# Ceiling-mounted six-axis arc welding robot

**Who needs it**
- Builders of welding cells, who hang the robot from a beam over the fixture and keep the floor free for parts and loading.
- They fit it into their own cells, so it comes complete with MIG torch, wire feeder and seam sensor.

**Performance**
- Reach 1.4 m from the base's vertical axis to the wrist centre; 10 kg at the tool flange.
- Turns at least 300° in all about the vertical axis. The three main axes reach 150°/s.
- Repeats a position within ±0.1 mm.
- Welds at 350 A, 60% duty.
- Holds its position when power is cut.

**Size and mass**
- At most 220 kg with its welding gear.
- Foot at most 420 mm wide across the beam.
- Forearm at most 220 mm wide, with the torch cable; thin signal leads and air tubes are not counted.

**Surroundings and supply**
- Spatter, grinding dust and splashes: IP54.
- Separate control cabinet on 220 V AC; mean draw 2.5 kW.

**Must fit**
- Beam: four tapped M16 holes on a 335 mm square. From its centre, 12 mm dowels at (130, 170) and (−130, −170).
- Tool face: 62 h7 pilot, 6 mm high; eight M4 on a 56 mm circle; one 4 H7 dowel hole on the same circle, midway between two threads.

**Business**
- 300 a year.
- Middle of the market: cost matters, but not at the expense of weld quality or uptime.
- The maker machines, paints and assembles in house. It has regular suppliers for castings, forgings, sheet metal, plastics, rubber, gears, heat treatment, electronics and drives.

The designer's answer:

**What the hanging arm must carry**

1. **Links.** The vertical axis J1 stands 165 mm from the shoulder J2. The lower arm is 610 mm long. The wrist centre lies 600 mm along the forearm and 195 mm across from the elbow J3. Reach is 165 + 610 + √(600² + 195²) = 1,406 mm.

2. **Worst load.** With the arm stretched level, the flange is up to 1.371 m from J2, so the payload alone asks 98.1 N × 1.371 m = 134 N m. With the arm's own mass I estimate 545 N m at J2, 181 at J3, 22 at J4 and 20 at J5, to be confirmed on the first arm. Mass far out is expensive, so the castings beyond the turret are aluminium. Base and turret are ductile iron.

**Where the torch cable goes**

3. **Through the arm.** A 22 mm cable looped outside, at a bend radius of 73 mm, would stand that far beside a 192 mm forearm: 265 mm against the 220 allowed. I run it through J4, along an open trough and out through the flange. The feeder sits behind the elbow, in line with J4, which keeps the cable to about 0.7 m.

4. **Wrist motors in the forearm.** Three motors at the elbow would need concentric tubes round the cable, which would close the trough that it bows out through. Instead, two 100 W motors lie across a box under the trough. Belts under the side covers drive J5 and J6. Width over the covers is 2 × (82 + 0.8 + 13) = 191.6 mm.

5. **No rotary joint.** The cable takes the twist of J4 and J6, and the controller keeps their sum within ±270°. Over 0.68 m that is about 400° a metre, which is hard on the cable.

**One lower arm, on one side**

6. A fork would hold the elbow from both sides. Its second 76 mm cheek would stand where the J3 motor stands, and the forearm would have to fold between the cheeks. I use a single hollow arm on the far side, with 8 mm walls. Its waist is 135 × 73 mm. Taken as a square-cornered box it has a section modulus of about 103,000 mm³, so J2's full peak of 1,500 N m gives about 15 MPa in bending.

**Six drives**

7. Rated torque is motor torque × ratio × efficiency, or the reducer's limit if that is lower.

| Axis | Working | Rated, N m | Gravity, N m |
|---|---|---|---|
| J1 | 2.39 × 124.2 × 0.8 | 238 | none |
| J2 | 4.77 × 161 × 0.88 = 676, reducer limit | 600 | 545 |
| J3 | 2.39 × 164 × 0.88 = 345, reducer limit | 245 | 181 |
| J4 | (1.27 − 0.45 drag) × 102 × 0.7 | 59 | 22 |
| J5 | 0.32 × 120 × 0.7 | 27 | 20 |
| J6 | 0.32 × 45 × 0.8 = 11.5, reducer limit | 11 | depends on the tool |

8. **J1 is hollow.** A motor on the axis would push ten cables and hoses outside a joint that turns 334°. The motor therefore stands off centre and drives an 84-tooth gear from a 22-tooth pinion, on a hollow cycloidal reducer. A steel sleeve of 50 mm bore guards the cables. The gears are hardened after hobbing and their teeth are not ground, so each tooth is thinned by 0.08 mm. At the wrist centre, at full reach, that costs 0.16 / 63 / 32.54 × 1,406 = 0.11 mm, or ±0.055 mm.

9. **J2 and J3 are coaxial.** Motor, cycloidal reducer and arm stand in line, with no belt to stretch. J3's reducer size, rated 245 N m, is too small for J2's 545.

10. **J4** has a large-bore strain wave reducer, belt-driven 2:1. Its 48 mm sleeve passes the torch cable with five thin strands round it.

11. **J5 and J6.** J5 has a strain wave reducer. J6 takes its belt to the J5 axis, turns the corner through mitre gears and drives a hollow reducer. The 40 mm bore passes the cable's 30 mm boot.

12. **Brakes.** All six motors have one. J2's must hold at least 545 / 161 = 3.4 N m at the motor. That is the bare load; people work below, so each brake is specified for at least 1.3 times its own. That asks 4.4 N m at J2, 1.43 at J3, 0.28 at J4, 0.22 at J5 and, at the reducer's limit of 11 N m, 0.32 at J6. The motors are ordered with 4.5 N m for J2, 1.5 for J3 and its twin at J1, 0.3 for J4 and 0.32 for J5 and J6.

**Keeping 350 A out of the arm**

13. A 70 mm² lead carries the current to the feeder, at 5 A/mm². A laminate flange, eight screw sleeves and a ceramic dowel insulate the torch from the tool face. A laminate clamp insulates the seam sensor. Earth leads reach the base, lower arm, elbow and forearm; the turret is earthed through its motors' leads.

**Cables that survive the joints**

14. But for the air tube and one earth lead at the elbow, the harness is clamped on both sides of each joint from J1 to J4, so no twist ends in a plug. In the base it arches up before entering the J1 sleeve. I estimate 489 mm for the shortest strand: 167° / 0.489 m = 342° a metre, of 360 rated.

**Making 300 a year**

- Nine sand castings: two iron, seven aluminium. Die-casting tools would not pay at this volume. Main shapes have about 1.5° of draft and fits have about 3 mm of stock. Heavy places need a riser, a chill or a thick way to a riser; ribs in the base's corners feed its deck.
- Lids, plates and clamp rings are laser cut. Eleven gaskets come from 1 mm NBR sheet, squeezed to 0.8.
- Shafts, sleeves, rings and flanges are turned. The J1 gears are hobbed and case hardened.
- Bought: motors, reducers, bearings, belts, mitre gears, seals, connectors, feeder, torch and sensor.

**Assembly and service**

1. Press the sleeve into the base; bolt on the J1 reducer, then the turret and its motor.
2. Fit the J2 drive and lower arm.
3. Build the elbow with J3 and J4, and bolt it to the arm.
4. Add forearm, wrist housing, J5, trunnion and J6; shim the mitre gears.
5. Fit the wrist motors and tension their belts on slotted plates.
6. Thread the harness, grease, and close the covers.
7. Hoist by two M12 eye bolts in the foot. They stand on the face that meets the beam, so they come out before the last lift, which is from below. That lift needs a cradle that holds base and arm fast until all four M16 bolts are tight. Its grips, the arm's folded pose and the centre of mass in that pose have to be worked out, and the cradle load-tested, before release. Hang the arm, then fit the welding gear.

The torch cable draws out through the flange. The encoder battery is behind its own lid in the connector plate.

**Check against the brief**

Three needs are missed, and the model has none of them: end stops that can stop the loaded arm at full speed, hard stops or safety-rated limits for the wrist, and the cradle for the last lift. I require all three before release.

- Reach 1.4 m: met, 1,406 mm.
- Payload 10 kg: to be tested. Estimated gravity is within the ratings of J2 to J5, but J2 has only 9% in hand, on an estimate. Its load must be worked out again from weighed pieces; above 600 N m it needs a larger reducer. J5 reaches its rating when the payload's centre is (27 − 20) / 98.1 = 0.07 m beyond the flange.
- Turn 300°: met, 334° with the present end stops.
- Main axes 150°/s: to be tested under load. They are geared for 169°/s, at 4,620 rpm or less of the motors' 5,000.
- ±0.1 mm: to be tested. J1's gears alone can take ±0.055 at the wrist centre, and more at the torch. If the arm fails, they must be ground and thinned less.
- 350 A at 60%: to be tested for heat; torch and cable are rated for 350 A.
- Holding without power: to be tested on each brake, at 1.3 times its load.
- 220 kg: to be weighed. The specification says 179 kg; my piece-by-piece estimate is 192 kg.
- Foot 420 mm: met, 380 mm.
- Forearm 220 mm: met over the covers, 191.6 mm. The torch cable's bow as J5 bends is to be checked.
- IP54: to be tested. The shoulder cover is only a guard over sealed motors.
- 220 V, 2.5 kW mean: to be tested with the cabinet, which is not designed here. The motors are 220 V types and add up to 3.6 kW.
- Beam: met, with four 18 mm holes for M16 on a 335 mm square and 12 mm reamed holes at (130, 170) and (−130, −170).
- Tool face: holes met, eight M4 on a 56 mm circle and a reamed 4 mm dowel hole midway between two of them. The pilot is to be measured. It is set to 61.985 mm, the middle of 62 h7; at the lower limit, 61.97 mm, the least error in turning could make it too small.
- Cost: not costed.
- Weld quality and uptime: not shown; they need weld trials and the cables' life tests.

**Weak spots, all still open**

- The end stops can't stop a stretched arm at full speed. Nor are they shown to hold the drives' peak torque: J2's 1,500 N m at 120 mm puts 12.5 kN on buffer, bush seat and lug, whose strength has to be worked out. I estimate 320 J at J1 and 210 J at J2, and a lug would yield. They must not be relied on to limit the cell's space. Before release, J1 to J3 need shock absorbers and stronger lugs, post and bush seats that stop the loaded arm at full speed with the drive still pushing, and that leave J1 its 300°. J3's energy, the absorbers' strokes and forces, and the room for them have still to be worked out.
- The wrist has software limits only. If they fail, it can tear its cables, so it needs hard stops or safety-rated limits in the cabinet before release.
- The torch cable twists by about 400° a metre, more than the 360 that the harness cables are rated for, and the J1 harness works near that limit. The torch cable's maker must state its own rating; if that is 360 too, the controller must keep the sum of J4 and J6 within 360 × 0.68 = 245°. The harness's shortest strand must measure at least 167 / 360 = 0.464 m. Both need a life test.
- The crown of the shoulder cover may cast porous. It carries no load, but the first castings need a look, and the crown a riser if it is porous.

design.py (build123d, millimetres) builds the pieces and their assembly, and ends with product, the parts list, where each made piece names the folder of its shop programs. Its other words: bodies: what moves as one, the first standing still; joins: how the copies of a body hold; joints: a tree, each at 0 in the pose drawn; after: joints that move first; couples: gears, screws, belts and cables; cables: drawn only; order: each copy with the way it comes from, and how far; show: about six seconds of the product at work; stands: false if it is held, hung or bolted down; mounted: what a wall, door or bench holds; carries: the load of its use; yearly: how many are made in a year; spec: the ratings, loads, sizes and flows of such a product; drives: what moves each axis; tools: tool points with their payload; unit: two parts of one bought reducer or screw. Part 1 of 6:

FILE: design.py
"""Ceiling-mounted six-axis arc welding arm, 1.4 m reach, 10 kg payload."""

import functools
import math
from bisect import bisect
from collections import namedtuple
from itertools import accumulate

from build123d import *


X, Y, Z = Vector(1, 0, 0), Vector(0, 1, 0), Vector(0, 0, 1)

# ---------------------------------------------------------------- axes
# Base and turret are drawn from the middle of the mounting face, the elbow from J3, forearm and wrist from the wrist centre.
CEILING = 1136  # the mounting face, above the lowest point of the arm as it hangs
SHOULDER_OUT, SHOULDER_DOWN = 165, 495
LOWER_ARM, ELBOW_OFFSET, FOREARM, FLANGE_OUT = 610, 195, 600, 130
LEAN, TILT = 58, 1.5
PLUMB = 270  # straight down, as an angle in the side view
J1_RANGE, J2_RANGE, J3_RANGE = (-167, 167), (-90, 155), (-85, 150)
J4_RANGE, J5_RANGE, J6_RANGE = (-190, 190), (-105, 130), (-210, 210)
J2 = Vector(SHOULDER_OUT, 0, -SHOULDER_DOWN)
J4 = Vector(0, 0, -ELBOW_OFFSET)

DRAFT, STOCK, BLEND, LEAD_IN = 1.5, 3, 5, 0.5
PILOT_PLAY, RUN_PLAY, PRESS, BEARING_FIT = 0.04, 0.08, 0.06, 0.02
FLOAT, SEAL_LEAD, SEAL_LEAD_ANGLE = 0.5, 0.4, 30  # end play of a sliding bearing ring; an O-ring's lead-in, as a share of its cord
GASKET_SHEET, GASKET, LID = 1, 0.8, 3  # gaskets are squeezed by a fifth
PITCH = {3: 0.5, 4: 0.7, 5: 0.8, 6: 1, 8: 1.25, 10: 1.5, 12: 1.75, 20: 1.5}  # M20 x 1.5 is the thread of cable glands
TAP_DRILL = {3: 2.5, 4: 3.3, 5: 4.2, 6: 5, 8: 6.8, 10: 8.5, 12: 10.2, 20: 18.5}
CLEARANCE = {3: 3.4, 4: 4.5, 5: 5.5, 6: 6.6, 8: 9, 10: 11}
CAP_HEAD = {3: (5.5, 2.5), 4: (7, 3), 5: (8.5, 4), 6: (10, 5), 8: (13, 6), 10: (16, 8)}  # ISO 4762: head, key
BUTTON_HEAD = {3: (5.7, 2), 4: (7.6, 2.5), 5: (9.5, 3)}  # ISO 7380: head, key


def at(origin, way, across=None):
    """A place whose Z points along way."""
    return Plane(origin, across or (Y if abs(Vector(way).X) > 0.99 else X), way).location


def spaced(count, first=0):
    return [first + 360 * k / count for k in range(count)]


def polar(radius, angle):
    return radius * math.cos(math.radians(angle)), radius * math.sin(math.radians(angle))


def placed(place, points, z=0):
    """Flat points, put at a place."""
    return [(place * Pos(x, y, z)).position for x, y in points]


def circle_of(diameter, angles):
    return [polar(diameter / 2, a) for a in angles]


def ring(centre, way, diameter, angles):
    return placed(at(centre, way), circle_of(diameter, angles))


def corners(width, height, x=0, y=0):
    return [(x + i * width / 2, y + k * height / 2) for i, k in ((-1, -1), (1, -1), (1, 1), (-1, 1))]


def rounded_box(width, height, radius, x=0, y=0):
    """An outline is a list of arcs (x, y, radius), counterclockwise, joined by tangents; a negative radius is hollow."""
    return [(*c, radius) for c in dict.fromkeys(corners(width - 2 * radius, height - 2 * radius, x, y))]


def side(y):
    """The plane parallel to the arm's middle plane at y; its flat points are (x, z)."""
    return at((0, y, 0), -Y)


def moved(points, by):
    return [p + by for p in points]


# A machined feature. face: size (width, height), and spot or clear: a diameter or an outline, all swept by depth above their
# points; bore (with a lead-in), line (a bore whose lead-in is a mouth on the far side, or a cone), drill, ream, tap (blind) and
# thread (through) go down by depth from them; cone widens a bore's mouth by depth a side. way points out of the metal.
Cut = namedtuple("Cut", "name kind size depth way points")

# ---------------------------------------------------------------- bought drives
Servo = namedtuple("Servo", "frame length pilot pcd screw flange shaft reach key")
Key = namedtuple("Key", "wide long hub")  # DIN 6885 A; hub: the depth of its way in the hub
PULLEY_KEY, BEVEL_KEY, KEY_SUNK = Key(3, 10, 1.4), Key(2, 10, 1), 0.6  # sunk in the shaft by this share of its width
# The wrist's pulleys all take the 3 mm key that motors of the 40 frame have on their 8 shaft
J1_MOTOR = J3_MOTOR = Servo(80, 150, 70, 90, 6, 10, 16, 35, Key(5, 18, 2.3))
J2_MOTOR = Servo(110, 185, 95, 130, 8, 12, 19, 45, Key(6, 18, 2.8))
J4_MOTOR = Servo(60, 120, 50, 70, 5, 8, 14, 30, J1_MOTOR.key)
WRIST_MOTOR = Servo(40, 92, 30, 46, 4, 5, 8, 25, PULLEY_KEY)
MOTOR_PILOT, PLUG_HIGH, PLUG_WIDE = 3, 10, 16
END_SCREW, END_THREAD = 5, 14  # in the shaft ends of J1 to J4
FLAT, OPPOSITE = 0.5, (180,)  # a small hub is driven by its key; a set screw on a flat opposite only keeps it in place
BRAKE_AT, ENCODER_AT = 0.58, 0.82  # shares of a motor's length

Cycloid = namedtuple("Cycloid", "flange pilot pcd screw hub hub_pcd hub_screws ratio")
J2_REDUCER = Cycloid(183, 151, 168, 8, 126, 96, 12, 161)  # size 60N
J3_REDUCER = Cycloid(133, 113, 123, 5, 94, 70, 9, 164)  # size 25N
CYCLOID_BACK, CYCLOID_SEAT, CYCLOID_FLANGE, CYCLOID_FRONT, CYCLOID_HUB = 46, 72, 90, 104, 112  # along y
CYCLOID_SCREWS, INPUT_GEAR, INPUT_END = spaced(12, 15), 32, 84
ORING_CORD, ORING_GROOVE, ORING_WIDE = 3, 2.4, 4.2
HUB_O_RING, DECK_O_RING, MOTOR_CORD, MOTOR_RECESS = 20, 88, 1.5, 1.2  # face seals

J1_HUB, J1_HUB_BORE, J1_HUB_PCD, J1_HUB_SCREWS = 140, 66, 110, spaced(9)  # size 50C
J1_CASE, J1_CASE_FLANGE, J1_CASE_PCD, J1_CASE_SCREWS = 182, 222, 206, spaced(8, 22.5)
J1_HUB_Z, J1_CASE_Z, J1_FLANGE_Z = (-205, -268), (-213, -281), (-236, -256)
J1_INPUT, J1_INPUT_BORE, J1_INPUT_PCD, J1_INPUT_Z, J1_RATIO = 96, 58, 82, -288, 32.54
# Both gears are hardened after hobbing; thinned by BACKLASH each, they bear 0.22 of radial error
J1_MODULE, J1_GEAR_TEETH, J1_PINION_TEETH, BACKLASH = 1.5, 84, 22, 0.08
J1_CENTRES, J1_MOTOR_ANGLE = J1_MODULE * (J1_GEAR_TEETH + J1_PINION_TEETH) / 2, 225

J4_FLANGE, J4_PCD, J4_PILOT, J4_OUTPUT, J4_OUTPUT_PCD = 142, 132, 120, 115, 80  # size 32 with a large bore
J4_SEAT, J4_FLANGE_FACE, J4_FACE, J4_INPUT, J4_BORE, J4_INPUT_END, J4_RATIO = 173, 197, 218, 70, 55, 150, 51
J4_INPUT_FLANGE, J4_INPUT_PCD, J4_INPUT_PILOT, J4_INPUT_SCREWS, J4_SCREWS = 94, 84, 64, spaced(6), spaced(12, 15)
J5_FLANGE, J5_PCD, J5_PILOT, J5_OUTPUT, J5_OUTPUT_PCD = 79, 71, 63, 38, 27  # size 17, high-torque cup type
J5_FACE, J5_SEAT, J5_FLANGE_FACE, J5_SHAFT_END, J5_SPIGOT, J5_RATIO = 33, 64, 70, 89, 10, 80
# J6 is geared round a wide bore; its input shaft lies beside the bore in a snout
J6_CASE, J6_PCD, J6_OUTPUT, J6_OUTPUT_PCD, J6_BORE, J6_SCREWS = 93, 84, 70, 54, 40, spaced(8, 22.5)
J6_SEAT, J6_FLANGE_FACE, J6_FACE, J6_SPIGOT_END, J6_OFFSET, J6_SNOUT, J6_RATIO = 72, 96, 108, 111, 34, 22, 30
J6_WHEEL, J6_WHEEL_X = 60, (80, 90)
# The mitre gears of J6, measured from their apex; the shim behind each sets the mesh
BEVEL_MODULE, BEVEL_TEETH, BEVEL_FACE, BEVEL_THINNING, BEVEL_HUB, SHIM = 1, 20, 4, 0.06, 16, (14, 8, 0.5)
BEVEL_SHAFT, BEVEL_KEY_AT, BEVEL_SET, BEVEL_BACK, BEVEL_COLLAR = 8.5, 14.5, 16, 20, 22

BELT_PITCH, BELT_WIDE, BELT_THICK, PITCH_LINE = 5, 9, 1.8, 0.57  # HTD 5M
GROOVE_DEEP, GROOVE_ROOT, GROOVE_FLARE, GROOVE_LIP = 2.2, 1.6, 7, 0.5  # HTD 5M pulley: depth, root radius, degrees a flank, tip radius
J4_TEETH, J4_MOTOR_TEETH, J5_TEETH, J6_TEETH, WRIST_TEETH = 52, 26, 24, 24, 16  # each driven pulley is plain, so that its belt slides on
J4_BELT, J5_BELT, J6_BELT = 425, 595, 680
BEARING_6813, BEARING_6814, BEARING_6811, BEARING_608 = (65, 85, 10), (70, 90, 10), (55, 72, 9), (8, 22, 7)
J1_SEAL, J6_SEAL, V_RING = (56, 72, 8), (70, 85, 7), (62, 7)
MOTOR_LEAD, ENCODER_LEAD, HYBRID_LEAD, SENSOR_LEAD, CONTROL_LEAD, EARTH_LEAD, POWER_TRUNK, SIGNAL_TRUNK = 8, 6, 7, 6, 7, 4, 14, 10
CLIP_BORE, CLIP_WIDE, CLIP_STUD = 35, 12, 8  # the harness is clamped on both sides of each joint that it crosses
BUSH, BUSH_BORE, BUFFER, BUFFER_HIGH, BUFFER_STUD = 48, 44, 25, 20, 10
LUG_THICK, LUG_BARREL, EARTH_WASHER = 1.2, (9, 10), (9, 4.3, 0.8)  # earth terminals
STOP_BUSH, STOP_BUSH_HIGH, STOP_RECESS, STOP_SEAT = 28, 53, 25, 42
J2_STOP_RADIUS, J3_STOP_RADIUS, J3_STOP_ANGLE, BUFFER_Y, STOP_LUG, OVERRUN = 120, 103, 222, 88, 18, 1


def pitch_radius(teeth):
    return teeth * BELT_PITCH / math.tau


def tip_radius(teeth):
    return round(pitch_radius(teeth) - PITCH_LINE, 2)


def groove_arcs(teeth):
    """The outline of a pulley's groove on the x axis: lip, root and lip, and two arcs that close it outside the pulley."""
    root, lip = tip_radius(teeth) - GROOVE_DEEP + GROOVE_ROOT, tip_radius(teeth) - GROOVE_LIP + 0.02
    x, y = polar(lip, GROOVE_FLARE + math.degrees(math.asin((GROOVE_ROOT + GROOVE_LIP - polar(root, GROOVE_FLARE)[1]) / lip)))
    return [(x, y, -GROOVE_LIP), (root, 0, GROOVE_ROOT), (x, -y, -GROOVE_LIP), *((x + 2 * GROOVE_LIP, s * (y + 0.2), GROOVE_LIP) for s in (-1, 1))]


def belt_centres(length, small, large):
    b = length - math.pi * (pitch_radius(small) + pitch_radius(large))
    return (b + math.sqrt(b * b - 8 * (pitch_radius(large) - pitch_radius(small)) ** 2)) / 4


def motor_holes(motor):
    return circle_of(motor.pcd, spaced(4, 45))


def motor_seat(name, motor, place, kind):
    """The recess of the O-ring round a motor's pilot, and the pilot's bore or mouth under it."""
    way, floor = -Plane(place).z_dir, placed(place, [(0, 0)], MOTOR_RECESS)
    return [Cut("O-ring recess", "clear", motor.pilot + ORING_WIDE, MOTOR_RECESS + 0.5, way, floor),
        Cut(f"{name} motor pilot", kind, motor.pilot, MOTOR_PILOT, way, floor)]


def sealed_bore(name, size, depth, way, mouth, cord=ORING_CORD, kind="line"):
    """A bore that takes an O-ring, behind a cone that is wider than the ring."""
    return [Cut(name, kind, size, depth, way, [mouth]), Cut("lead-in of the O-ring", "cone", size, SEAL_LEAD * cord, way, [mouth])]


def zero_mark(point, way):
    """One of two sunk dots that line up across a joint at its zero."""
    return Cut("zero mark", "drill", 3, 2, Vector(way), [Vector(point)])


# ---------------------------------------------------------------- base
FOOT, FOOT_THICK, FOOT_CORNER, RELIEF, RELIEF_DEEP = 380, 20, 22, 224, 4
ANCHOR_SQUARE, ANCHOR_SEAT, ANCHOR_LENGTH, DOWELS = 335, -18, 45, [(130, 170), (-130, -170)]
EYE_BOLTS = [(-x, y) for x, y in DOWELS]  # M12 threads by which the arm is hoisted
BARREL_TOP, BARREL_END, BARREL_DEEP, BASE_WALL = 181, 176.5, 270, 8
BOX_BACK, BOX_WIDE, BOX_DEEP, BOX_END_WALL, BOX_MIDDLE = -342, 274, 215, 12, -118
BOX_WINDOW, BOX_PASSAGE, FOOT_OPENING, FOOT_LID, FOOT_LID_THICK, FOOT_LID_SEAT = (222, 150), 200, 280, 310, 2, -7
FEED_RIB = -142  # the box's room ends here, and leaves a rib in each corner with the barrel that feeds the deck from the foot
FOOT_LID_SCREWS = circle_of(296, spaced(6))
DECK_TOP, DECK_UNDER, DECK_BOSS, DECK_SCREW_SEAT, DECK_FACE = -184, -196, 152, -182, -209
STOP_POST, STOP_POST_WIDE, STOP_POST_END, J1_BUFFER = (-248, -189), 22, -295, (-206, -281)
# The cable sleeve; its collar is caught between deck and reducer hub
J1_SLEEVE, J1_SLEEVE_BORE, J1_SLEEVE_COLLAR, J1_SLEEVE_Z = 56, 50, 70, (-179, J1_HUB_Z[0] + ORING_GROOVE, J1_HUB_Z[0] + 0.1, -329)
J1_SLEEVE_NOSE, DUST_BUSH_BORE = (2, 5), 44  # the taper that enters the lip seal
J1_VENT = polar(40, 100)  # grease rises through the reducer's hub to this vent, and by a tube to the connector plate
DECK_CLIP, DECK_CLIP_HIGH, DECK_EARTH = -150, 64, (-85, -70)

PANEL = at((BOX_BACK - GASKET, 0, BOX_MIDDLE), -X, -Y)  # flat points: toward the viewer, up
PANEL_SIZE, PANEL_THICK, PANEL_SCREWS = (256, 182), 4, [*corners(240, 166), (0, 83), (0, -83), (120, 0), (-120, 0)]
SOCKET, SOCKET_CUTOUT, SOCKET_HOLES = (82, 0), (35, 86), corners(32, 103, 82, 0)  # size 16B bulkhead housing
PLUG_BODY, SOCKET_HIGH, HOOD_HIGH, INSERT_DEEP, BULKHEAD_DEEP = (43, 93), 29, 90, 16, 16
WELD_SOCKET, WELD_SOCKET_HOLE, GAS_FITTING, GAS_HOLE, EARTH = (8, -55), 24, (-40, -58), 14, (-85, -58)
AIR_FITTING, VENT_FITTING, TUBE_HOLE, TUBE = (43, -58), (45, 20), 12, 6
HATCH, HATCH_WINDOW, HATCH_SIZE, HATCH_THICK = (-38, 18), (112, 84), (136, 108), 3  # battery lid
HATCH_SCREWS = corners(124, 96)
BOARD, BOARD_AT, BOARD_HOLES, STANDOFF_HIGH = (44, 64, 1.6), (28, 0), corners(35, 55), 8
BOARD_HEADERS, HEADER_HIGH = [(0, 17), (0, -17)], 9
PACK, PACK_AT, PACK_HOLES, PACK_EAR = (30, 52, 17), (-26, 0), [(0, 33), (0, -33)], 3

FOOT_LID_THREADS = Cut("foot lid screws", "tap", 4, 7, Z, placed(Pos(), FOOT_LID_SCREWS, FOOT_LID_SEAT))
HUB_SEATS = Cut("hub screw seats", "spot", 20, 10, Z, ring((0, 0, DECK_SCREW_SEAT), Z, J1_HUB_PCD, J1_HUB_SCREWS))
ANCHOR_SEATS = Cut("anchor seats", "spot", 32, 6, -Z, placed(Pos(0, 0, ANCHOR_SEAT), corners(ANCHOR_SQUARE, ANCHOR_SQUARE)))
BASE_TOP_CUTS = [
    Cut("mounting face", "face", (FOOT + 10, FOOT + 10), 10, Z, [Vector()]),
    Cut("anchor holes", "drill", 18, FOOT_THICK + 1, Z, placed(Pos(), corners(ANCHOR_SQUARE, ANCHOR_SQUARE))),
    Cut("dowel holes", "ream", 12, FOOT_THICK + 1, Z, placed(Pos(), DOWELS)),
    Cut("eye bolt threads", "thread", 12, FOOT_THICK + 1, Z, placed(Pos(), EYE_BOLTS)),
    Cut("foot lid seat", "clear", FOOT_LID + 2, 8, Z, [Z * FOOT_LID_SEAT]),
    HUB_SEATS,
    FOOT_LID_THREADS,
]
BASE_DECK_CUTS = [
    Cut("deck boss", "clear", DECK_BOSS + 10, 8, -Z, [Z * DECK_FACE]),
    Cut("reducer seat", "bore", J1_HUB, J1_HUB_Z[0] - DECK_FACE, -Z, [Z * DECK_FACE]),
    Cut("recess for collar and O-ring", "clear", DECK_O_RING + 2 * ORING_CORD, ORING_GROOVE + 0.5, -Z, [Z * J1_SLEEVE_Z[1]]),
    Cut("sleeve seat", "bore", J1_SLEEVE, 24, -Z, [Z * J1_SLEEVE_Z[1]]),
    Cut("hub screw holes", "drill", CLEARANCE[10], 25, -Z, ring((0, 0, J1_HUB_Z[0]), Z, J1_HUB_PCD, J1_HUB_SCREWS)),
    ANCHOR_SEATS,
]
PANEL_THREADS = Cut("panel screws", "tap", 5, 10, -X, placed(PANEL, PANEL_SCREWS, -GASKET))
PANEL_FACE = Cut("panel face", "face", (BOX_WIDE + 10, BOX_DEEP - FOOT_THICK + 5), 12, -X, [Vector(BOX_BACK, 0, BOX_MIDDLE)])
BASE_TOOLING = Cut("tooling holes", "drill", TAP_DRILL[10], DECK_TOP - DECK_UNDER + 2, -Z, ring(Z * DECK_UNDER, Z, 250, spaced(8, 22.5)))
DECK_PLUGS = BASE_TOOLING._replace(name="deck plugs", kind="thread", size=10)
VENT_THREAD = Cut("vent fitting", "tap", 6, 8, Z, [Vector(*J1_VENT, DECK_SCREW_SEAT + 2)])
BASE_EARTH = Cut("earth screw", "tap", 4, 7, Z, [Vector(*DECK_EARTH, DECK_TOP)])
DECK_CLIP_HOLE = Cut("clip screw hole", "drill", CLEARANCE[5], DECK_TOP - DECK_UNDER + 2, -Z, [Vector(DECK_CLIP, 0, DECK_UNDER)])
BASE_JIG_CUTS = [Cut("buffer thread", "thread", 8, STOP_POST_WIDE + 1, -Y, placed(side(-STOP_POST_WIDE / 2), [J1_BUFFER])), PANEL_THREADS, BASE_EARTH,
    DECK_CLIP_HOLE, DECK_PLUGS, VENT_THREAD._replace(name="vent way", kind="drill", size=TAP_DRILL[6], depth=24), VENT_THREAD,
    zero_mark((0, BARREL_END, 8 - BARREL_DEEP), Y)]

# ---------------------------------------------------------------- turret and shoulder cover
TURRET_RIM, TURRET_FACE, TURRET_UNDER = 177.5, -272, -298
FLANGE_DRAFT = 1.1  # the flange thickens toward the parting
TURRET_PCD, TURRET_SCREWS = 306, [60, 90, 120, 190, 210, 240, 270, 300, 330, 350]
J1_RING, J1_RING_THICK, J1_O_RING = 326, J1_FLANGE_Z[1] - TURRET_FACE, TURRET_FACE - 5
GEAR_ROOM, GEAR_BOSS, GEAR_BOSS_Z, J1_BEARING_Z, J1_MOTOR_SEAT = -306, 101, -322, -316, -330
J1_GEAR_WIDE, J1_GEAR_PILOT, J1_PINION_WIDE = 14, 66, 15
SHOULDER = [(-98, -230, 70), (-98, -425, 70), (30, -460, 100), (130, -494, 70), (150, -330, -32), (48, -230, 70)]
JOINT_Y, TURRET_BACK, TURRET_WALL, RIM_GAP = 15, 72, 10, 1.5
DRUM, DRUM_FLOOR, DRUM_END = 102, 37, 102
GREASE_BOSS, GREASE_BOSS_HIGH, GREASE_BOSS_END, GREASE_ANGLE = 26, 12, 60, 295  # on the drum, for the grease plug of J2
CHEEK = [(-98, -280, 10), (-86, -358, 20), (-52, -370, 20), (8, -366, 24), (40, -344, 12), (42, -280, 10)]
CHEEK_ROUND, CHEEK_RIBS = 138, [(-37, 152, 18), (-60, 134, 12)]  # x, how far out, width
# Webs that tie the far wall and the drum to the flange: x, the y of their thickest place, and their corners (y, z)
TURRET_WEB, TURRET_WEBS = 16, [(48, 0, [(-100, -292), (-100, -320), (18, -470), (66, -470), (66, -292)]),
    (108, 66, [(66, -292), (66, -415), (101, -415), (101, -385), (134, -305), (134, -292)])]
FRONT_LUG, BACK_LUG, LUG_WIDE = (220, -273, -294), (-200, -297, -307), 24
HARNESS_EXIT, EXIT_CLAMP, EXIT_CLAMP_SCREWS = (0, -374), (6, 16), [(-36, 0), (36, 0)]  # the clamp bridges the bush
MOTOR_CLIP, MOTOR_CLIP_BORE, MOTOR_CLIP_HIGH = (4, -10.5, -372), 22, 36.3  # holds the leads of J1 and J2 on the first web
COVER_SIDE, COVER_EDGE, COVER_WALL, COVER_TOP, COVER_SEAT, COVER_DRAFT = -122, 54, 5, -308.5, -35, 3
# The bulge over the shoulder motor: y, radius about J2, and the arc of its tip.
BULGE = [(JOINT_Y + STOCK, 103, (100, -356, 46)), (-100, 93, (103, -364, 38)), (-212, 77, (112, -383, 24))]
BULGE_EDGE, BULGE_BLEND = 14, 10
BULGE_FLAT = [(-112, 67, -384, -494), (-196, 82, -396, -490)]  # the raised flat on its flank: y, x, top, bottom
COVER_SCREWS, COVER_CHANNELS, CHANNEL = [(-156, -392), (-34, -526), (150, -584), (210, -417)], (180, 230, 260, 60), (8.5, 12)

J1_MOTOR_AT = at((*polar(J1_CENTRES, J1_MOTOR_ANGLE), J1_MOTOR_SEAT), Z, (*polar(1, J1_MOTOR_ANGLE - 90), 0))
J2_MOTOR_AT = at(J2 + Y * JOINT_Y, Y, Z)
TURRET_SEATS = Cut("flange screw seats", "spot", 20, 6, -Z, placed(Pos(0, 0, TURRET_UNDER), circle_of(TURRET_PCD, TURRET_SCREWS)))
J1_MOTOR_THREADS = Cut("J1 motor screws", "tap", 6, 12, -Z, placed(J1_MOTOR_AT, motor_holes(J1_MOTOR)))
J2_MOTOR_THREADS = Cut("J2 motor screws", "tap", 8, 15, -Y, placed(J2_MOTOR_AT, motor_holes(J2_MOTOR)))
J2_CASE_THREADS = Cut("reducer screws", "tap", 8, 19, Y, ring(J2 + Y * CYCLOID_SEAT, Y, J2_REDUCER.pcd, CYCLOID_SCREWS))
COVER_THREADS = Cut("cover screws", "tap", 6, 17, -Y, placed(side(JOINT_Y), COVER_SCREWS))
TURRET_HOLES = Cut("flange screw holes", "drill", CLEARANCE[10], TURRET_FACE - TURRET_UNDER + 5, Z,
    moved(TURRET_SEATS.points, Z * (TURRET_FACE - TURRET_UNDER)))
TURRET_FACE_CUTS = [
    Cut("flange face", "face", (2 * TURRET_RIM + 10, 2 * TURRET_RIM + 10), 12, Z, [Z * TURRET_FACE]),
    *sealed_bore("reducer pilot", J1_CASE, TURRET_FACE - GEAR_ROOM, Z, Z * TURRET_FACE),
    Cut("bearing seat", "bore", BEARING_6813[1] + BEARING_FIT, BEARING_6813[2] + FLOAT, Z, [Z * GEAR_ROOM]),  # the outer ring slides
    Cut("seal seat", "bore", J1_SEAL[1], J1_SEAL[2], Z, [Z * (J1_BEARING_Z - FLOAT)]),
    Cut("sleeve way", "bore", J1_SLEEVE + 4, 8, Z, [Z * (J1_BEARING_Z - FLOAT - J1_SEAL[2])]),
]
TURRET_UNDER_CUTS = [
    Cut("J1 motor seat", "clear", 112, 8, -Z, [J1_MOTOR_AT.position]),
    *motor_seat("J1", J1_MOTOR, J1_MOTOR_AT, "bore"),
    Cut("pinion way", "bore", 40, 44, -Z, [J1_MOTOR_AT.position + Z * (MOTOR_RECESS + MOTOR_PILOT)]),
    J1_MOTOR_THREADS,
]
TURRET_NEAR_CUTS = [
    Cut("drum face", "clear", 2 * DRUM + 6, 8, -Y, [J2_MOTOR_AT.position]),
    Cut("cover pads", "spot", 26, 8, -Y, COVER_THREADS.points[:2]),
    *motor_seat("J2", J2_MOTOR, J2_MOTOR_AT, "mouth"),
    J2_MOTOR_THREADS,
    COVER_THREADS,
]
TURRET_FAR_CUTS = [
    Cut("drum rim", "clear", 2 * DRUM + 6, 8, Y, [J2 + Y * DRUM_END]),
    Cut("reducer seat", "bore", J2_REDUCER.flange + 4, DRUM_END - CYCLOID_SEAT, Y, [J2 + Y * DRUM_END]),
    *sealed_bore("reducer pilot", J2_REDUCER.pilot, CYCLOID_SEAT - CYCLOID_BACK + 2, Y, J2 + Y * CYCLOID_SEAT),
    Cut("J2 motor pilot", "line", J2_MOTOR.pilot, DRUM_FLOOR - JOINT_Y + 1, Y, [J2 + Y * DRUM_FLOOR]),
    Cut("bush seat", "clear", BUSH + 12, 6, Y, placed(side(TURRET_BACK - 1), [HARNESS_EXIT])),
    Cut("harness way", "bore", BUSH, TURRET_WALL + 1, Y, placed(side(TURRET_BACK - 1), [HARNESS_EXIT])),
    J2_CASE_THREADS,
]


def radial(centre, y, radius, angle):
    """A place on a drum about an axis along y, looking outward."""
    x, z = polar(1, angle)
    return at(centre + Vector(x * radius, y, z * radius), Vector(x, 0, z), Y)


def jig(name, kind, size, depth, place):
    return Cut(name, kind, size, depth, Plane(place).z_dir, [place.position])


def stop_ends(centre, radius, zero, span):
    """Where a stop bush meets its two buffers, just past the ends of a range: centre, radius, angle, and the way it is going."""
    past = math.degrees(math.asin(STOP_BUSH / 2 / radius)) + OVERRUN
    return [(centre, radius, zero + end + turn * past, turn) for end, turn in zip(span, (-1, 1))]


def buffer_place(centre, radius, angle, turn):
    """The foot of a buffer that looks straight at the coming bush."""
    (x, z), (u, w) = polar(1, angle), polar(1, angle + 90 * turn)
    return at(centre + Vector(x * radius + u * BUFFER_HIGH, BUFFER_Y, z * radius + w * BUFFER_HIGH), Vector(-u, 0, -w), Y)


J2_STOPS = stop_ends(J2, J2_STOP_RADIUS, PLUMB, J2_RANGE)
J2_BUFFERS = [buffer_place(*stop) for stop in J2_STOPS]
# Grease goes in on each reducer's motor side and comes out through its hub
J1_GREASE, J2_GREASE = at((*polar(TURRET_RIM + 0.2, 45), -286), Vector(*polar(1, 45), 0), Z), radial(J2, 43, DRUM + GREASE_BOSS_HIGH, GREASE_ANGLE)
EXIT_CLAMP_AT, MOTOR_CLIP_AT = at((HARNESS_EXIT[0], TURRET_BACK, HARNESS_EXIT[1]), Y, Z), at(Vector(MOTOR_CLIP) + X * MOTOR_CLIP_HIGH, -X, Z)
EXIT_CLAMP_THREADS = Cut("clamp screws", "thread", 5, TURRET_WALL + 1, Y, placed(EXIT_CLAMP_AT, EXIT_CLAMP_SCREWS))
TURRET_JIG_CUTS = [
    EXIT_CLAMP_THREADS,
    jig("clip thread", "tap", 5, CLIP_STUD + 2, MOTOR_CLIP_AT),
    *(jig("buffer thread", "thread", 8, STOP_LUG + 1, place) for place in J2_BUFFERS),
    jig("J2 grease way", "drill", 8, 33 + GREASE_BOSS_HIGH, J2_GREASE),
    jig("J1 grease way", "drill", 8, 90, J1_GREASE),
    *(jig("grease plug", "tap", 10, 13, place) for place in (J1_GREASE, J2_GREASE)),
    zero_mark((0, TURRET_RIM, TURRET_FACE - 8), Y),
    zero_mark(J2 + Vector(DRUM - 2, DRUM_END - 8, 0), X),
    TURRET_HOLES,
]
COVER_RIM_CUTS = [
    Cut("rim", "face", (450, 310), 8, Y, [Vector(50, JOINT_Y, -450)]),
    Cut("screw holes", "drill", CLEARANCE[6], JOINT_Y - COVER_SEAT + 4, Y, COVER_THREADS.points),
]
COVER_OUTER_CUTS = [Cut("screw seats", "spot", 16, 8, -Y, placed(side(COVER_SEAT), COVER_SCREWS))]

# ---------------------------------------------------------------- lower arm: x from J2 to J3, y toward its back, z along the axes
ARM_MIDDLE, ARM_WALL, ARM_HUB_FACE, ARM_SCREW_SEAT, ARM_CAP_FACE = 154, 8, 108, 130, 192
ARM_ROWS = [(x, front, back, inner, outer, 4.5, ARM_MIDDLE) for x, front, back, inner, outer in [
    (-100, -100, 100, 116, 192), (20, -98, 100, 116, 192), (88, -78, 101, 116, 192), (153, -60, 102, 117, 192),
    (221, -49, 102, 118, 191), (302, -40, 100, 119, 190), (382, -40, 96, 119, 190), (450, -43, 92, 118, 191),
    (505, -52, 89, 117, 192), (560, -74, 87, 116, 192), (600, -85, 86, 116, 192), (696, -86, 86, 116, 192)]]
ARM_ENDS = dict(start=100, end=86)
ARM_HUBS = [(0, J2_REDUCER), (LOWER_ARM, J3_REDUCER)]
ARM_OPENING, CAP, CAP_PCD, CAP_SCREWS = 114, 140, 127, spaced(6, 30)
ARM_WINDOW_AT, ARM_WINDOW, ARM_LID, ARM_LID_SCREWS = (320, 30), (112, 56), (140, 84), corners(122, 66)
ARM_STOPS = [(J2_STOP_RADIUS, 0), (LOWER_ARM + polar(J3_STOP_RADIUS, J3_STOP_ANGLE)[0], polar(J3_STOP_RADIUS, J3_STOP_ANGLE)[1])]
STOP_BOSS, HUB_RING, HUB_RING_THICK = 44, 15, 3

STOP_THREADS = Cut("stop screws", "tap", 10, 20, -Z, placed(Pos(0, 0, ARM_HUB_FACE + STOP_RECESS), ARM_STOPS))
ARM_EARTH = Cut("earth screws", "tap", 4, 8, Z, [Vector(x, -18, ARM_SCREW_SEAT) for x, _ in ARM_HUBS])
ARM_VENTS = Cut("grease vents", "thread", 10, ARM_SCREW_SEAT - CYCLOID_HUB - 1, Z, [Vector(x, 0, ARM_SCREW_SEAT) for x, _ in ARM_HUBS])
ARM_MARKS = [zero_mark((0, -99, ARM_MIDDLE - 14), -Y), zero_mark((LOWER_ARM, 85, ARM_MIDDLE - 14), Y)]
CAP_THREADS = Cut("cap screws", "tap", 4, 9, Z, [p for x, _ in ARM_HUBS for p in ring((x, 0, ARM_CAP_FACE), Z, CAP_PCD, CAP_SCREWS)])
ARM_LID_THREADS = Cut("lid screws", "tap", 4, 9, Z, placed(Pos(*ARM_WINDOW_AT, ARM_CAP_FACE), ARM_LID_SCREWS))
ARM_INNER_CUTS = [
    *(Cut("hub face", "face", (unit.hub + 36, unit.hub + 36), 8, -Z, [Vector(x, 0, ARM_HUB_FACE)]) for x, unit in ARM_HUBS),
    Cut("stop boss", "clear", STOP_BOSS + 10, 8, -Z, placed(Pos(0, 0, ARM_HUB_FACE), ARM_STOPS)),
    *(Cut("stop recess", "bore", STOP_BUSH, STOP_RECESS, -Z, [Vector(x, y, ARM_HUB_FACE)]) for x, y in ARM_STOPS),
    *(Cut("hub pilot", "bore", unit.hub, CYCLOID_HUB - ARM_HUB_FACE, -Z, [Vector(x, 0, ARM_HUB_FACE)]) for x, unit in ARM_HUBS),
    Cut("O-ring recess", "clear", HUB_O_RING + 2 * ORING_CORD, ORING_GROOVE + 0.5, -Z, [Vector(x, 0, CYCLOID_HUB + ORING_GROOVE) for x, _ in ARM_HUBS]),
    *(Cut("hub screw holes", "drill", CLEARANCE[8], 23, -Z, ring((x, 0, CYCLOID_HUB), Z, unit.hub_pcd, spaced(unit.hub_screws))) for x, unit in ARM_HUBS),
    STOP_THREADS,
]
ARM_OUTER_CUTS = [
    *(Cut("cap face", "face", (CAP + 10, CAP + 10), 8, Z, [Vector(x, 0, ARM_CAP_FACE)]) for x, _ in ARM_HUBS),
    Cut("lid face", "face", (ARM_LID[0] + 10, ARM_LID[1] + 10), 8, Z, [Vector(*ARM_WINDOW_AT, ARM_CAP_FACE)]),
    *(Cut("hub screw seat", "clear", unit.hub_pcd + 16, 6, Z, [Vector(x, 0, ARM_SCREW_SEAT)]) for x, unit in ARM_HUBS),
    CAP_THREADS,
    ARM_LID_THREADS,
    ARM_EARTH,
    ARM_VENTS,
]

# ---------------------------------------------------------------- elbow
ELBOW_BOSS, ELBOW_NEAR, J3_MOTOR_SEAT, J3_FLOOR = 88, -22, -15, 5
NECK = [(68, -150, 12), (188, -150, 12), (186, -97, 14), (150, -72, 26), (70, -6, 14)]
NECK_Y, NECK_LID_Y, ELBOW_WALL = (-42, 60), -45, 7
NECK_ROOM = [(76, -102, 12), (181, -102, 12), (150, -72, 18), (88, -54, 18)]
NECK_LID, NECK_WINDOW, NECK_SCREWS = rounded_box(90, 84, 10, 103, -80), rounded_box(64, 60, 10, 103, -79), corners(76, 70, 103, -80)
NECK_GLANDS, NECK_ENTRY = [(86, -64), (86, -94)], (136, -86)
GROMMET, GROMMET_WAYS = 24, [(MOTOR_LEAD, -3.5), (ENCODER_LEAD, 4.5)]  # the hole passes a lead's plug beside the other lead
# The junction block stands on the neck's far wall; four of its sockets look into the neck, at the lid
JUNCTION_AT = at((NECK_ENTRY[0], NECK_Y[1] - 1, NECK_ENTRY[1]), Y)
JUNCTION, JUNCTION_FLANGE, JUNCTION_HOLES = (66, 36, 46), (66, 58, 4), corners(54, 46)
TRUNK_PLUG, LEAD_PLUG = (24, 40), (15, 30)
TRUNK_SOCKETS, INNER_SOCKETS = [(-16, 0), (16, 0)], corners(18, 18)
UNDER_SOCKETS = [at((x, JUNCTION[1] / 2, 33), Y) for x in (-24, -8, 8, 24)]
RELIEF_GAP, RELIEF_THICK, EARTH_WAY = 6, 10, (30, 12)  # the block's strain reliefs grip each lead this far behind its plug
RELIEF_SCREWS, RELIEF_FOOT = [(0, -14.5), (0, 14.5)], 3
BARREL, BARREL_FRONT, BARREL_ROOM, BEARING_WALL = 78, 213, 69, (70, 86)
CASE_BACK, CASE_FRONT, CASE_END, CASE_HIGH = 15, 78, 156, 100
J4_CENTRES = belt_centres(J4_BELT, J4_MOTOR_TEETH, J4_TEETH)
# The belt case, in flat points (y, z) about J4.
BELT_CASE = [(0, 0, BARREL + 2), (14 - CASE_END, CASE_HIGH / 2 - 14, 14), (14 - CASE_END, 14 - CASE_HIGH / 2, 14)]
BELT_CASE_RIM = 12
BELT_COVER_SCREWS = [*circle_of(2 * BARREL - 9, (0, 55, 110, 250, 305)), (8 - CASE_END, 34), (8 - CASE_END, -34)]
LEDGE, LEDGE_Y, PAD_FACE, PAD_END = (-80, 48, -64, -84), (-57, 77), -86, 3
PAD_HOLES = corners(60, 110, -38, 10)  # accessory pad: four M8 on 110 x 60
HOUSING_BOSSES = (48, 119)
J4_PLATE, J4_PLATE_THICK, J4_PLATE_SLOTS, SLOT_TRAVEL = (60, 88), 8, corners(34, 72), 4
J4_SLEEVE, J4_SLEEVE_BORE, J4_SLEEVE_END, J4_SLEEVE_SEAT = 52, 48, 10, 11
J4_COLLAR, J4_COLLAR_THICK = 68, 3  # the sleeve's collar is caught between reducer and forearm
# Five strands lie round the torch cable in the sleeve, each (diameter, angle); a guide on the belt cover holds them apart
J4_STRANDS = dict(j5=(HYBRID_LEAD, 80), j6=(HYBRID_LEAD, 30), earth=(EARTH_LEAD, 0), sensor=(SENSOR_LEAD, -30), air=(TUBE, -80))
J4_LEADS, GUIDE_Y, GUIDE_HIGH, GUIDE_WIDE = 19.5, 52, 19, 10
J4_PULLEY_X, J4_BELT_X, J4_SHAFT_X, J4_BEARING_X, J4_PULLEY_PCD = 53, 54, 60, 73, 63

CASE_AT = at(J4, X)
J3_MOTOR_AT = at(Y * J3_MOTOR_SEAT, Y)
J4_PLATE_AT = at(J4 + Vector(CASE_FRONT, -J4_CENTRES, 0), X)
J4_MOTOR_AT = at(J4_PLATE_AT.position + X * J4_PLATE_THICK, -X, Z)
J3_MOTOR_THREADS = Cut("J3 motor screws", "tap", 6, 13, -Y, placed(J3_MOTOR_AT, motor_holes(J3_MOTOR)))
J3_CASE_THREADS = Cut("reducer screws", "tap", 5, 14, Y, ring(Y * CYCLOID_SEAT, Y, J3_REDUCER.pcd, CYCLOID_SCREWS))
NECK_THREADS = Cut("lid screws", "tap", 4, 10, -Y, placed(side(NECK_LID_Y), NECK_SCREWS))
J4_CASE_THREADS = Cut("J4 reducer screws", "tap", 5, 13, X, ring(J4 + X * J4_SEAT, X, J4_PCD, J4_SCREWS))
BELT_COVER_THREADS = Cut("belt cover screws", "tap", 4, 10, -X, placed(CASE_AT, BELT_COVER_SCREWS, CASE_BACK))
J4_PLATE_THREADS = Cut("motor plate screws", "thread", 5, 12, X, placed(J4_PLATE_AT, J4_PLATE_SLOTS))
PAD_THREADS = Cut("accessory pad", "tap", 8, 16, -Z, placed(Pos(0, 0, PAD_FACE), PAD_HOLES))
JUNCTION_THREADS = Cut("junction screws", "thread", 4, ELBOW_WALL + 3, Y, placed(JUNCTION_AT, JUNCTION_HOLES))
ELBOW_EARTH = Cut("earth screws", "tap", 4, 8, Y, placed(side(NECK_Y[1]), [(175, -130), (187, -130)]))
ELBOW_FAR_CUTS = [
    Cut("boss rim", "clear", 2 * ELBOW_BOSS + 6, 8, Y, [Y * DRUM_END]),
    Cut("reducer seat", "bore", J3_REDUCER.flange + 4, DRUM_END - CYCLOID_SEAT, Y, [Y * DRUM_END]),
    *sealed_bore("reducer pilot", J3_REDUCER.pilot, CYCLOID_SEAT - CYCLOID_BACK + 2, Y, Y * CYCLOID_SEAT),
    Cut("J3 motor pilot", "line", J3_MOTOR.pilot, J3_FLOOR - J3_MOTOR_SEAT + 1, Y, [Y * J3_FLOOR]),
    Cut("junction seat", "clear", rounded_box(JUNCTION_FLANGE[0] + 7, JUNCTION_FLANGE[1] + 7, 10.2), 6, Y, [JUNCTION_AT.position]),
    Cut("plug way", "bore", BUSH, ELBOW_WALL + 1, Y, [JUNCTION_AT.position]),
    JUNCTION_THREADS,
    J3_CASE_THREADS,
]
ELBOW_NEAR_CUTS = [
    Cut("J3 motor seat", "clear", 108, 12, -Y, [J3_MOTOR_AT.position]),
    *motor_seat("J3", J3_MOTOR, J3_MOTOR_AT, "mouth"),
    Cut("lid face", "clear", [(x, z, r + 3) for x, z, r in NECK_LID], 40, -Y, [Y * NECK_LID_Y]),
    Cut("motor plate face", "clear", rounded_box(20.4, J4_PLATE[1] + 30, 10.2, CASE_FRONT + 10.2, -ELBOW_OFFSET), 80, -Y, [Y * -(BARREL + 1)]),
    J3_MOTOR_THREADS,
    NECK_THREADS,
]
ELBOW_FRONT_CUTS = [
    Cut("barrel face", "face", (2 * BARREL + 6, 2 * BARREL + 6), 8, X, [J4 + X * BARREL_FRONT]),
    Cut("J4 reducer seat", "bore", J4_FLANGE + 2, BARREL_FRONT - J4_SEAT, X, [J4 + X * BARREL_FRONT]),
    Cut("J4 reducer pilot", "bore", J4_PILOT, 22, X, [J4 + X * J4_SEAT]),
    Cut("bearing seat", "bore", BEARING_6814[1] + BEARING_FIT, BEARING_WALL[1] - J4_BEARING_X + FLOAT, X, [J4 + X * BEARING_WALL[1]]),  # the outer ring slides
    Cut("pulley way", "bore", BEARING_6814[1] - 4, J4_BEARING_X - BEARING_WALL[0] + 1, X, [J4 + X * (J4_BEARING_X - FLOAT)]),
]
ELBOW_BACK_CUTS = [
    Cut("belt cover face", "clear", [(y, -z, r + 4) for y, z, r in BELT_CASE[::-1]], 8, -X, [J4 + X * CASE_BACK]),
    Cut("motor pulley way", "clear", 54, 20, -X, [J4_PLATE_AT.position + X * 4]),
    BELT_COVER_THREADS,
]
ELBOW_PAD_CUTS = [Cut("pad face", "clear", rounded_box(PAD_END + 2 - LEDGE[0] + 20, 170, 26, (PAD_END + 2 + LEDGE[0] - 20) / 2, -10), 8, -Z, [Z * PAD_FACE])]
J3_STOPS = stop_ends(Vector(), J3_STOP_RADIUS, PLUMB - J3_STOP_ANGLE, J3_RANGE)
J3_BUFFERS = [buffer_place(*stop) for stop in J3_STOPS]
J3_GREASE = radial(Vector(), 20, ELBOW_BOSS - 0.3, 150)
ELBOW_JIG_CUTS = [
    PAD_THREADS,
    J4_PLATE_THREADS,
    *(jig("buffer thread", "thread", 8, STOP_LUG + 1, place) for place in J3_BUFFERS),
    jig("grease plug", "thread", 10, 12, J3_GREASE),
    J4_CASE_THREADS,
    ELBOW_EARTH,
    zero_mark((2.5 - ELBOW_BOSS, DRUM_END - 8, 0), -X),
    zero_mark(J4 + Vector(BARREL_FRONT - 8, BARREL, 0), Y),
]

# ---------------------------------------------------------------- forearm
ROOT, ROOT_FACE, ROOT_SEAT, ROOT_BORE, ROOT_SCREW_SEAT = 73, -385, J4_FACE - FOREARM, 64, -368
ROOT_SCREWS = [a for a in J4_SCREWS if not 240 < a < 300]  # a driver reaches each straight down the trough
BEAM = [(-321, -90, 22), (-262, 388, 500), (0, -2, 48), (-270, 541, -550), (-321, -31, 22)]
KNUCKLE, BEAM_BLEND, BEAM_SIDE, BEAM_DRAFT, FORK, FORK_ROOT, FORK_BOSS, FORK_BOSS_Y = 60, 30, 82, 1.2, 57, -150, 43, 47
# The spine over the beams: x, top, bottom, half width, fullness.
SPINE = [(-376, 71, 71, 71, 2), (-346, 61, 66, 74, 2.8), (-310, 50, 58, 74, 3.2), (-259, 37, 48, 74, 3.4), (-187, 29, 42, 74, 3.4), (-120, 28, 36, 74, 3.4),
    (-56, 26, 30, 72, 3.4)]
HOOD_END, TROUGH_FLOOR, FOREARM_WALL, BOX_ROOM = -350, -36, 6, 53  # the raw floor clears the wrist motors by 4
COVER_INSET, POCKET_INSET, POCKET_FLOOR, SIDE_COVER_HIGH, SIDE_COVER_WALL, SIDE_COVER_SEAT = 10, 20, 63, 13, 4, 10
SIDE_SCREWS = [(-327, -92), (-327, -29), (-205, -93), (-205, -21), (-86, -64), (-84, 6), (22, -38.5), (22, 38.5)]
WRIST_MOTOR_Z, WRIST_PLATE_Y, WRIST_PLATE, WRIST_PLATE_THICK, WRIST_PLATE_SLOTS = -66, 64, (70, 42), 5, corners(57, 26)

J5_CENTRES, J6_CENTRES = belt_centres(J5_BELT, WRIST_TEETH, J5_TEETH), belt_centres(J6_BELT, WRIST_TEETH, J6_TEETH)
J5_MOTOR_X, J6_MOTOR_X = (-math.sqrt(c * c - WRIST_MOTOR_Z**2) for c in (J5_CENTRES, J6_CENTRES))
J5_MOTOR_AT, J6_MOTOR_AT = at((J5_MOTOR_X, WRIST_PLATE_Y, WRIST_MOTOR_Z), Y), at((J6_MOTOR_X, -WRIST_PLATE_Y, WRIST_MOTOR_Z), -Y)
WRIST_PULLEY_Y, WRIST_BELT_Y = 70, 78.5
BOX_LID_AT, BOX_LID, BOX_WINDOW_SIZE, BOX_LID_SCREWS = at((-268, 0, -112), -Z), (110, 92), (80, 64), corners(94, 76)
LEAD_Y, GLAND = 35, 20  # split glands clamp the leads of J5 and J6; their holes pass a plug
LEAD_HOLES = [(J5_MOTOR_X, -LEAD_Y), (J6_MOTOR_X, LEAD_Y)]
J5_BEARING_Y, NEAR_BOSS_Y = -67, -55
CABLE_CLIP_X, CABLE_CLIP_FOOT, SENSOR_LEAD_Y, CABLE_CLIP_ARM, EARTH_CLIP = -166, 2, 16, 9, (-330, 44)

ROOT_HOLES = ring(X * ROOT_SEAT, X, J4_OUTPUT_PCD, ROOT_SCREWS)
J5_CASE_THREADS = Cut("reducer screws", "tap", 4, 11, Y, ring(Y * J5_SEAT, Y, J5_PCD, spaced(6)))
J5_PLATE_THREADS = Cut("motor plate screws", "thread", 4, 12, Y, placed(J5_MOTOR_AT, WRIST_PLATE_SLOTS))
J6_PLATE_THREADS = Cut("motor plate screws", "thread", 4, 12, -Y, placed(J6_MOTOR_AT, WRIST_PLATE_SLOTS))
SIDE_THREADS = [Cut("cover screws", "tap", 3, 8, Y * s, placed(side(s * BEAM_SIDE), SIDE_SCREWS)) for s in (1, -1)]
BOX_LID_THREADS = Cut("lid screws", "thread", 4, 12, -Z, placed(BOX_LID_AT, BOX_LID_SCREWS))


def forearm_side_cuts(way, motor, seat):
    return [
        Cut("cover face", "face", (420, 190), 8, way, [Vector(-142, 0, -26) + way * BEAM_SIDE]),
        Cut("motor plate seat", "clear", rounded_box(WRIST_PLATE[0] + SLOT_TRAVEL + 2, WRIST_PLATE[1] + 2, 5.5), 20, way, [motor.position]),
        Cut("motor way", "clear", rounded_box(WRIST_MOTOR.frame + SLOT_TRAVEL + 2, WRIST_MOTOR.frame + 1, 5.5), 14, way, [motor.position - way * 13]),
        Cut("knuckle seat", "clear", J5_FLANGE + 1, 20, way, [Y * seat]),
    ]


FOREARM_FAR_CUTS = [*forearm_side_cuts(Y, J5_MOTOR_AT, J5_SEAT),
    Cut("reducer pilot, rough", "clear", J5_PILOT - 0.5, J5_SEAT - FORK_BOSS_Y + 3, Y, [Y * (FORK_BOSS_Y - 1)]),
                    Cut("reducer pilot", "mouth", J5_PILOT, 4, Y, [Y * J5_SEAT]), J5_CASE_THREADS, J5_PLATE_THREADS, SIDE_THREADS[0]]
FOREARM_NEAR_CUTS = [
    *forearm_side_cuts(-Y, J6_MOTOR_AT, J5_BEARING_Y),
    Cut("bearing seat", "bore", BEARING_6811[1] - BEARING_FIT, BEARING_6811[2], -Y, [Y * J5_BEARING_Y]),
    Cut("trunnion way", "bore", 67, 4, -Y, [Y * (J5_BEARING_Y + BEARING_6811[2])]),
    J6_PLATE_THREADS,
    SIDE_THREADS[1],
]
FOREARM_ROOT_CUTS = [
    Cut("root face", "face", (2 * ROOT + 6, 2 * ROOT + 6), 10, -X, [X * ROOT_FACE]),
    Cut("root pilot", "bore", J4_OUTPUT, ROOT_SEAT - ROOT_FACE, -X, [X * ROOT_FACE]),
    Cut("recess for the collar", "clear", J4_COLLAR + 1, J4_COLLAR_THICK + 0.6, -X, [X * (ROOT_SEAT + J4_COLLAR_THICK + 0.1)]),
    Cut("cable way", "bore", ROOT_BORE, 15, -X, [X * (ROOT_SEAT + J4_COLLAR_THICK + 0.1)]),
    Cut("root screw holes", "drill", CLEARANCE[5], 18, -X, ROOT_HOLES),
]
J5_PILOT_BORE = Cut("reducer pilot", "line", J5_PILOT, J5_SEAT - FORK_BOSS_Y + 1, -Y, [Y * FORK_BOSS_Y])
ROOT_BACK_FACE = Cut("root screw seat", "clear", J4_OUTPUT_PCD + 12, 6, X, [X * ROOT_SCREW_SEAT])
FOREARM_UNDER_CUTS = [Cut("lid face", "face", (BOX_LID[0] + 10, BOX_LID[1] + 10), 8, -Z, [BOX_LID_AT.position]), BOX_LID_THREADS]
CABLE_CLIP_THREADS = Cut("clip screws", "thread", 4, FOREARM_WALL + 1, Z,
    [Vector(CABLE_CLIP_X, s * (SENSOR_LEAD_Y + CABLE_CLIP_ARM), TROUGH_FLOOR) for s in (1, -1)])
FOREARM_EARTH = Cut("earth screw", "thread", 4, FOREARM_WALL + 1, Z, [Vector(EARTH_CLIP[0] + 13, EARTH_CLIP[1], TROUGH_FLOOR)])
GLAND_THREADS = Cut("glands", "thread", GLAND, FOREARM_WALL + 1, Z, placed(Pos(), LEAD_HOLES, TROUGH_FLOOR))
EARTH_CLIP_THREAD = Cut("clip thread", "tap", 4, CLIP_STUD + 2, Z, placed(Pos(), [EARTH_CLIP], TROUGH_FLOOR))
FOREARM_JIG_CUTS = [GLAND_THREADS, CABLE_CLIP_THREADS, EARTH_CLIP_THREAD,
    FOREARM_EARTH, zero_mark((ROOT_FACE + 6, ROOT, 0), Y), zero_mark((KNUCKLE - 1.5, FORK + 7, 0), X)]

# ---------------------------------------------------------------- wrist and flange
WRIST, WRIST_NECK, WRIST_FRONT, WRIST_RING_THICK = 109, (50, 60), 109, 8
# Behind its barrel the housing is a yoke, open above and below, in which the torch cable finds its own bend
WRIST_HUB, NEAR_CHEEK, FAR_CHEEK, YOKE, YOKE_THROAT, YOKE_BELL, OUTPUT_SCREW_SEAT = 32, -53, 35, (-15, 19), 38, 24, 25
# The near cheek holds the mitre gears in grease, between the trunnion and a sealing cap
TRUNNION_PILOT, TRUNNION_PCD, TRUNNION_SCREWS, TRUNNION_HEAD, TRUNNION_END = 37, 47, spaced(4, 45), 59, 77
SEALING_CAP_Y, SEALING_CAP_THICK, J6_O_RING_X = -17, 5, 66
WRIST_RING_PCD, WRIST_RING_SCREWS = 101, spaced(8)
TOOL_PILOT, TOOL_PILOT_HIGH, TOOL_PCD, TOOL_BORE, TOOL_SCREWS = 62, 6, 56, 44, spaced(8)  # tool face: 62 h7, eight M4 on 56, dowel 4 H7
FLANGE_SCREWS, TOOL_DOWEL, DOWEL = spaced(8, 22.5)[1:], 22.5, (4, 16)
DOWEL_COLLAR = (7, 1.5)  # caught between insulating flange and adapter

TRUNNION_THREADS = Cut("trunnion screws", "tap", 4, 12, -Y, ring(Y * NEAR_CHEEK, -Y, TRUNNION_PCD, TRUNNION_SCREWS))
J6_CASE_THREADS = Cut("reducer screws", "tap", 3, 8, X, ring(X * J6_SEAT, X, J6_PCD, J6_SCREWS))
WRIST_RING_THREADS = Cut("ring screws", "tap", 3, 8, X, ring(X * WRIST_FRONT, X, WRIST_RING_PCD, WRIST_RING_SCREWS))
WRIST_GREASE = [at((0, -J6_OFFSET, s * (WRIST_HUB - 1)), Z * s) for s in (1, -1)]  # in and out
WRIST_FRONT_CUTS = [
    Cut("front face", "face", (WRIST + 6, WRIST + 6), 8, X, [X * WRIST_FRONT]),
    Cut("reducer seat", "bore", J6_CASE, WRIST_FRONT - J6_SEAT, X, [X * WRIST_FRONT]),
    *sealed_bore("snout seat", J6_SNOUT, J6_SEAT - 12, X, Vector(J6_SEAT, -J6_OFFSET, 0), MOTOR_CORD, "ream"),
    WRIST_RING_THREADS,
]
WRIST_FAR_CUTS = [
    Cut("far cheek", "clear", 2 * WRIST_HUB, 6, Y, [Y * FAR_CHEEK]),
    Cut("output seat", "clear", J5_OUTPUT + 1, FAR_CHEEK - J5_FACE + 1, Y, [Y * J5_FACE]),
    Cut("output screw holes", "drill", CLEARANCE[5], J5_FACE - YOKE[1] + 1, Y, ring(Y * J5_FACE, Y, J5_OUTPUT_PCD, spaced(6))),
]
WRIST_NEAR_CUTS = [
    Cut("near cheek", "clear", 2 * WRIST_HUB, 6, -Y, [Y * NEAR_CHEEK]),
    Cut("O-ring recess", "clear", TRUNNION_PILOT + ORING_WIDE, MOTOR_RECESS + 0.5, -Y, [Y * (NEAR_CHEEK + MOTOR_RECESS)]),
    Cut("gear room", "bore", TRUNNION_PILOT, SEALING_CAP_Y - NEAR_CHEEK - MOTOR_RECESS, -Y, [Y * (NEAR_CHEEK + MOTOR_RECESS)]),
    Cut("output screw seat", "spot", TRUNNION_PILOT - 1, OUTPUT_SCREW_SEAT - SEALING_CAP_Y + 1, -Y, [Y * OUTPUT_SCREW_SEAT]),
    Cut("output pilot, in line with the trunnion's", "ream", J5_SPIGOT, J5_FACE - OUTPUT_SCREW_SEAT + 1, -Y, [Y * OUTPUT_SCREW_SEAT]),
    TRUNNION_THREADS,
]
WRIST_JIG_CUTS = [J6_CASE_THREADS, *(jig("grease plug", "thread", 6, 14, place) for place in WRIST_GREASE),
    zero_mark((WRIST_NECK[1] + 6, WRIST / 2, 0), Y)]

# ---------------------------------------------------------------- welding gear
INSULATING_FLANGE, ADAPTER_SEAT, ADAPTER_RECESS = 76, 134, 2
SCREW_SLEEVE, SLEEVE_HEAD = (6, 8), (10, 2)  # with the flange and a ceramic dowel they keep the torch's potential off the wrist
ADAPTER, ADAPTER_FACE, ADAPTER_HUB, ADAPTER_END, ADAPTER_SPIGOT, ADAPTER_BORE = 68, 140, 28, 187, (24, 203), 17
ADAPTER_FLAT = 11  # two flats clock the torch and take its set screws
# The torch cable's rear end is a pin that a set screw holds in the feeder's socket; it is drawn out through the flange
TORCH_CABLE, POWER_PIN, POWER_PIN_STEP, POWER_PIN_SET, POWER_PIN_SEAL, FERRULE, SOCKET_NOSE = 22, (16, -20), -13, -7, -17, (26, 30), (34, 3)
BOOT, BOOT_END = 30, 70  # covers the ferrule from inside the socket's nose, and passes the wrist
# Its front end is a pin that two set screws clamp in the torch's socket; a flat keys it.
# Each pin seals the gas by an O-ring on its thinner tip, which passes the screws' holes untouched
CONTACT, CONTACT_TIP, CONTACT_X, CONTACT_SETS, CONTACT_SEAL, PIN_FLAT = 14, 11, (207, 226, 233), (212, 221.5), 230, 1
CONTACT_SOCKET, SOCKET_LINER, GAS_WAY = 28, 34, 5
SCREW_CAP, SCREW_CAP_AT = 8, (16, 24)  # rubber plugs close the holes of the live set screws
SHOCK_SET, SHOCK_END, TORCH_BODY_END, TORCH_NECK, NECK_BEND, NECK_ANGLE, NOZZLE = ADAPTER_END + 6, 236, 300, 14, 448, 30, 28
NECK_RADIUS = 36
NOZZLE_AT = Pos(0, -NECK_RADIUS, NECK_BEND) * Rot(NECK_ANGLE, 0, 0) * Pos(0, NECK_RADIUS, 0)
SHOCK, SWITCH_PLUG, SWITCH_PLUG_AT = 48, (9, 18), at((0, 19, 202), (0, *polar(1, 55)))
CLAMP_X, CLAMP_WIDE, CLAMP_SCREWS, CLAMP_HIGH, CLAMP_LEG, CLAMP_DEEP, CLAMP_CAP, CLAMP_GAP = 316, 20, (16, -16), 23, -64, 16, 16, 1
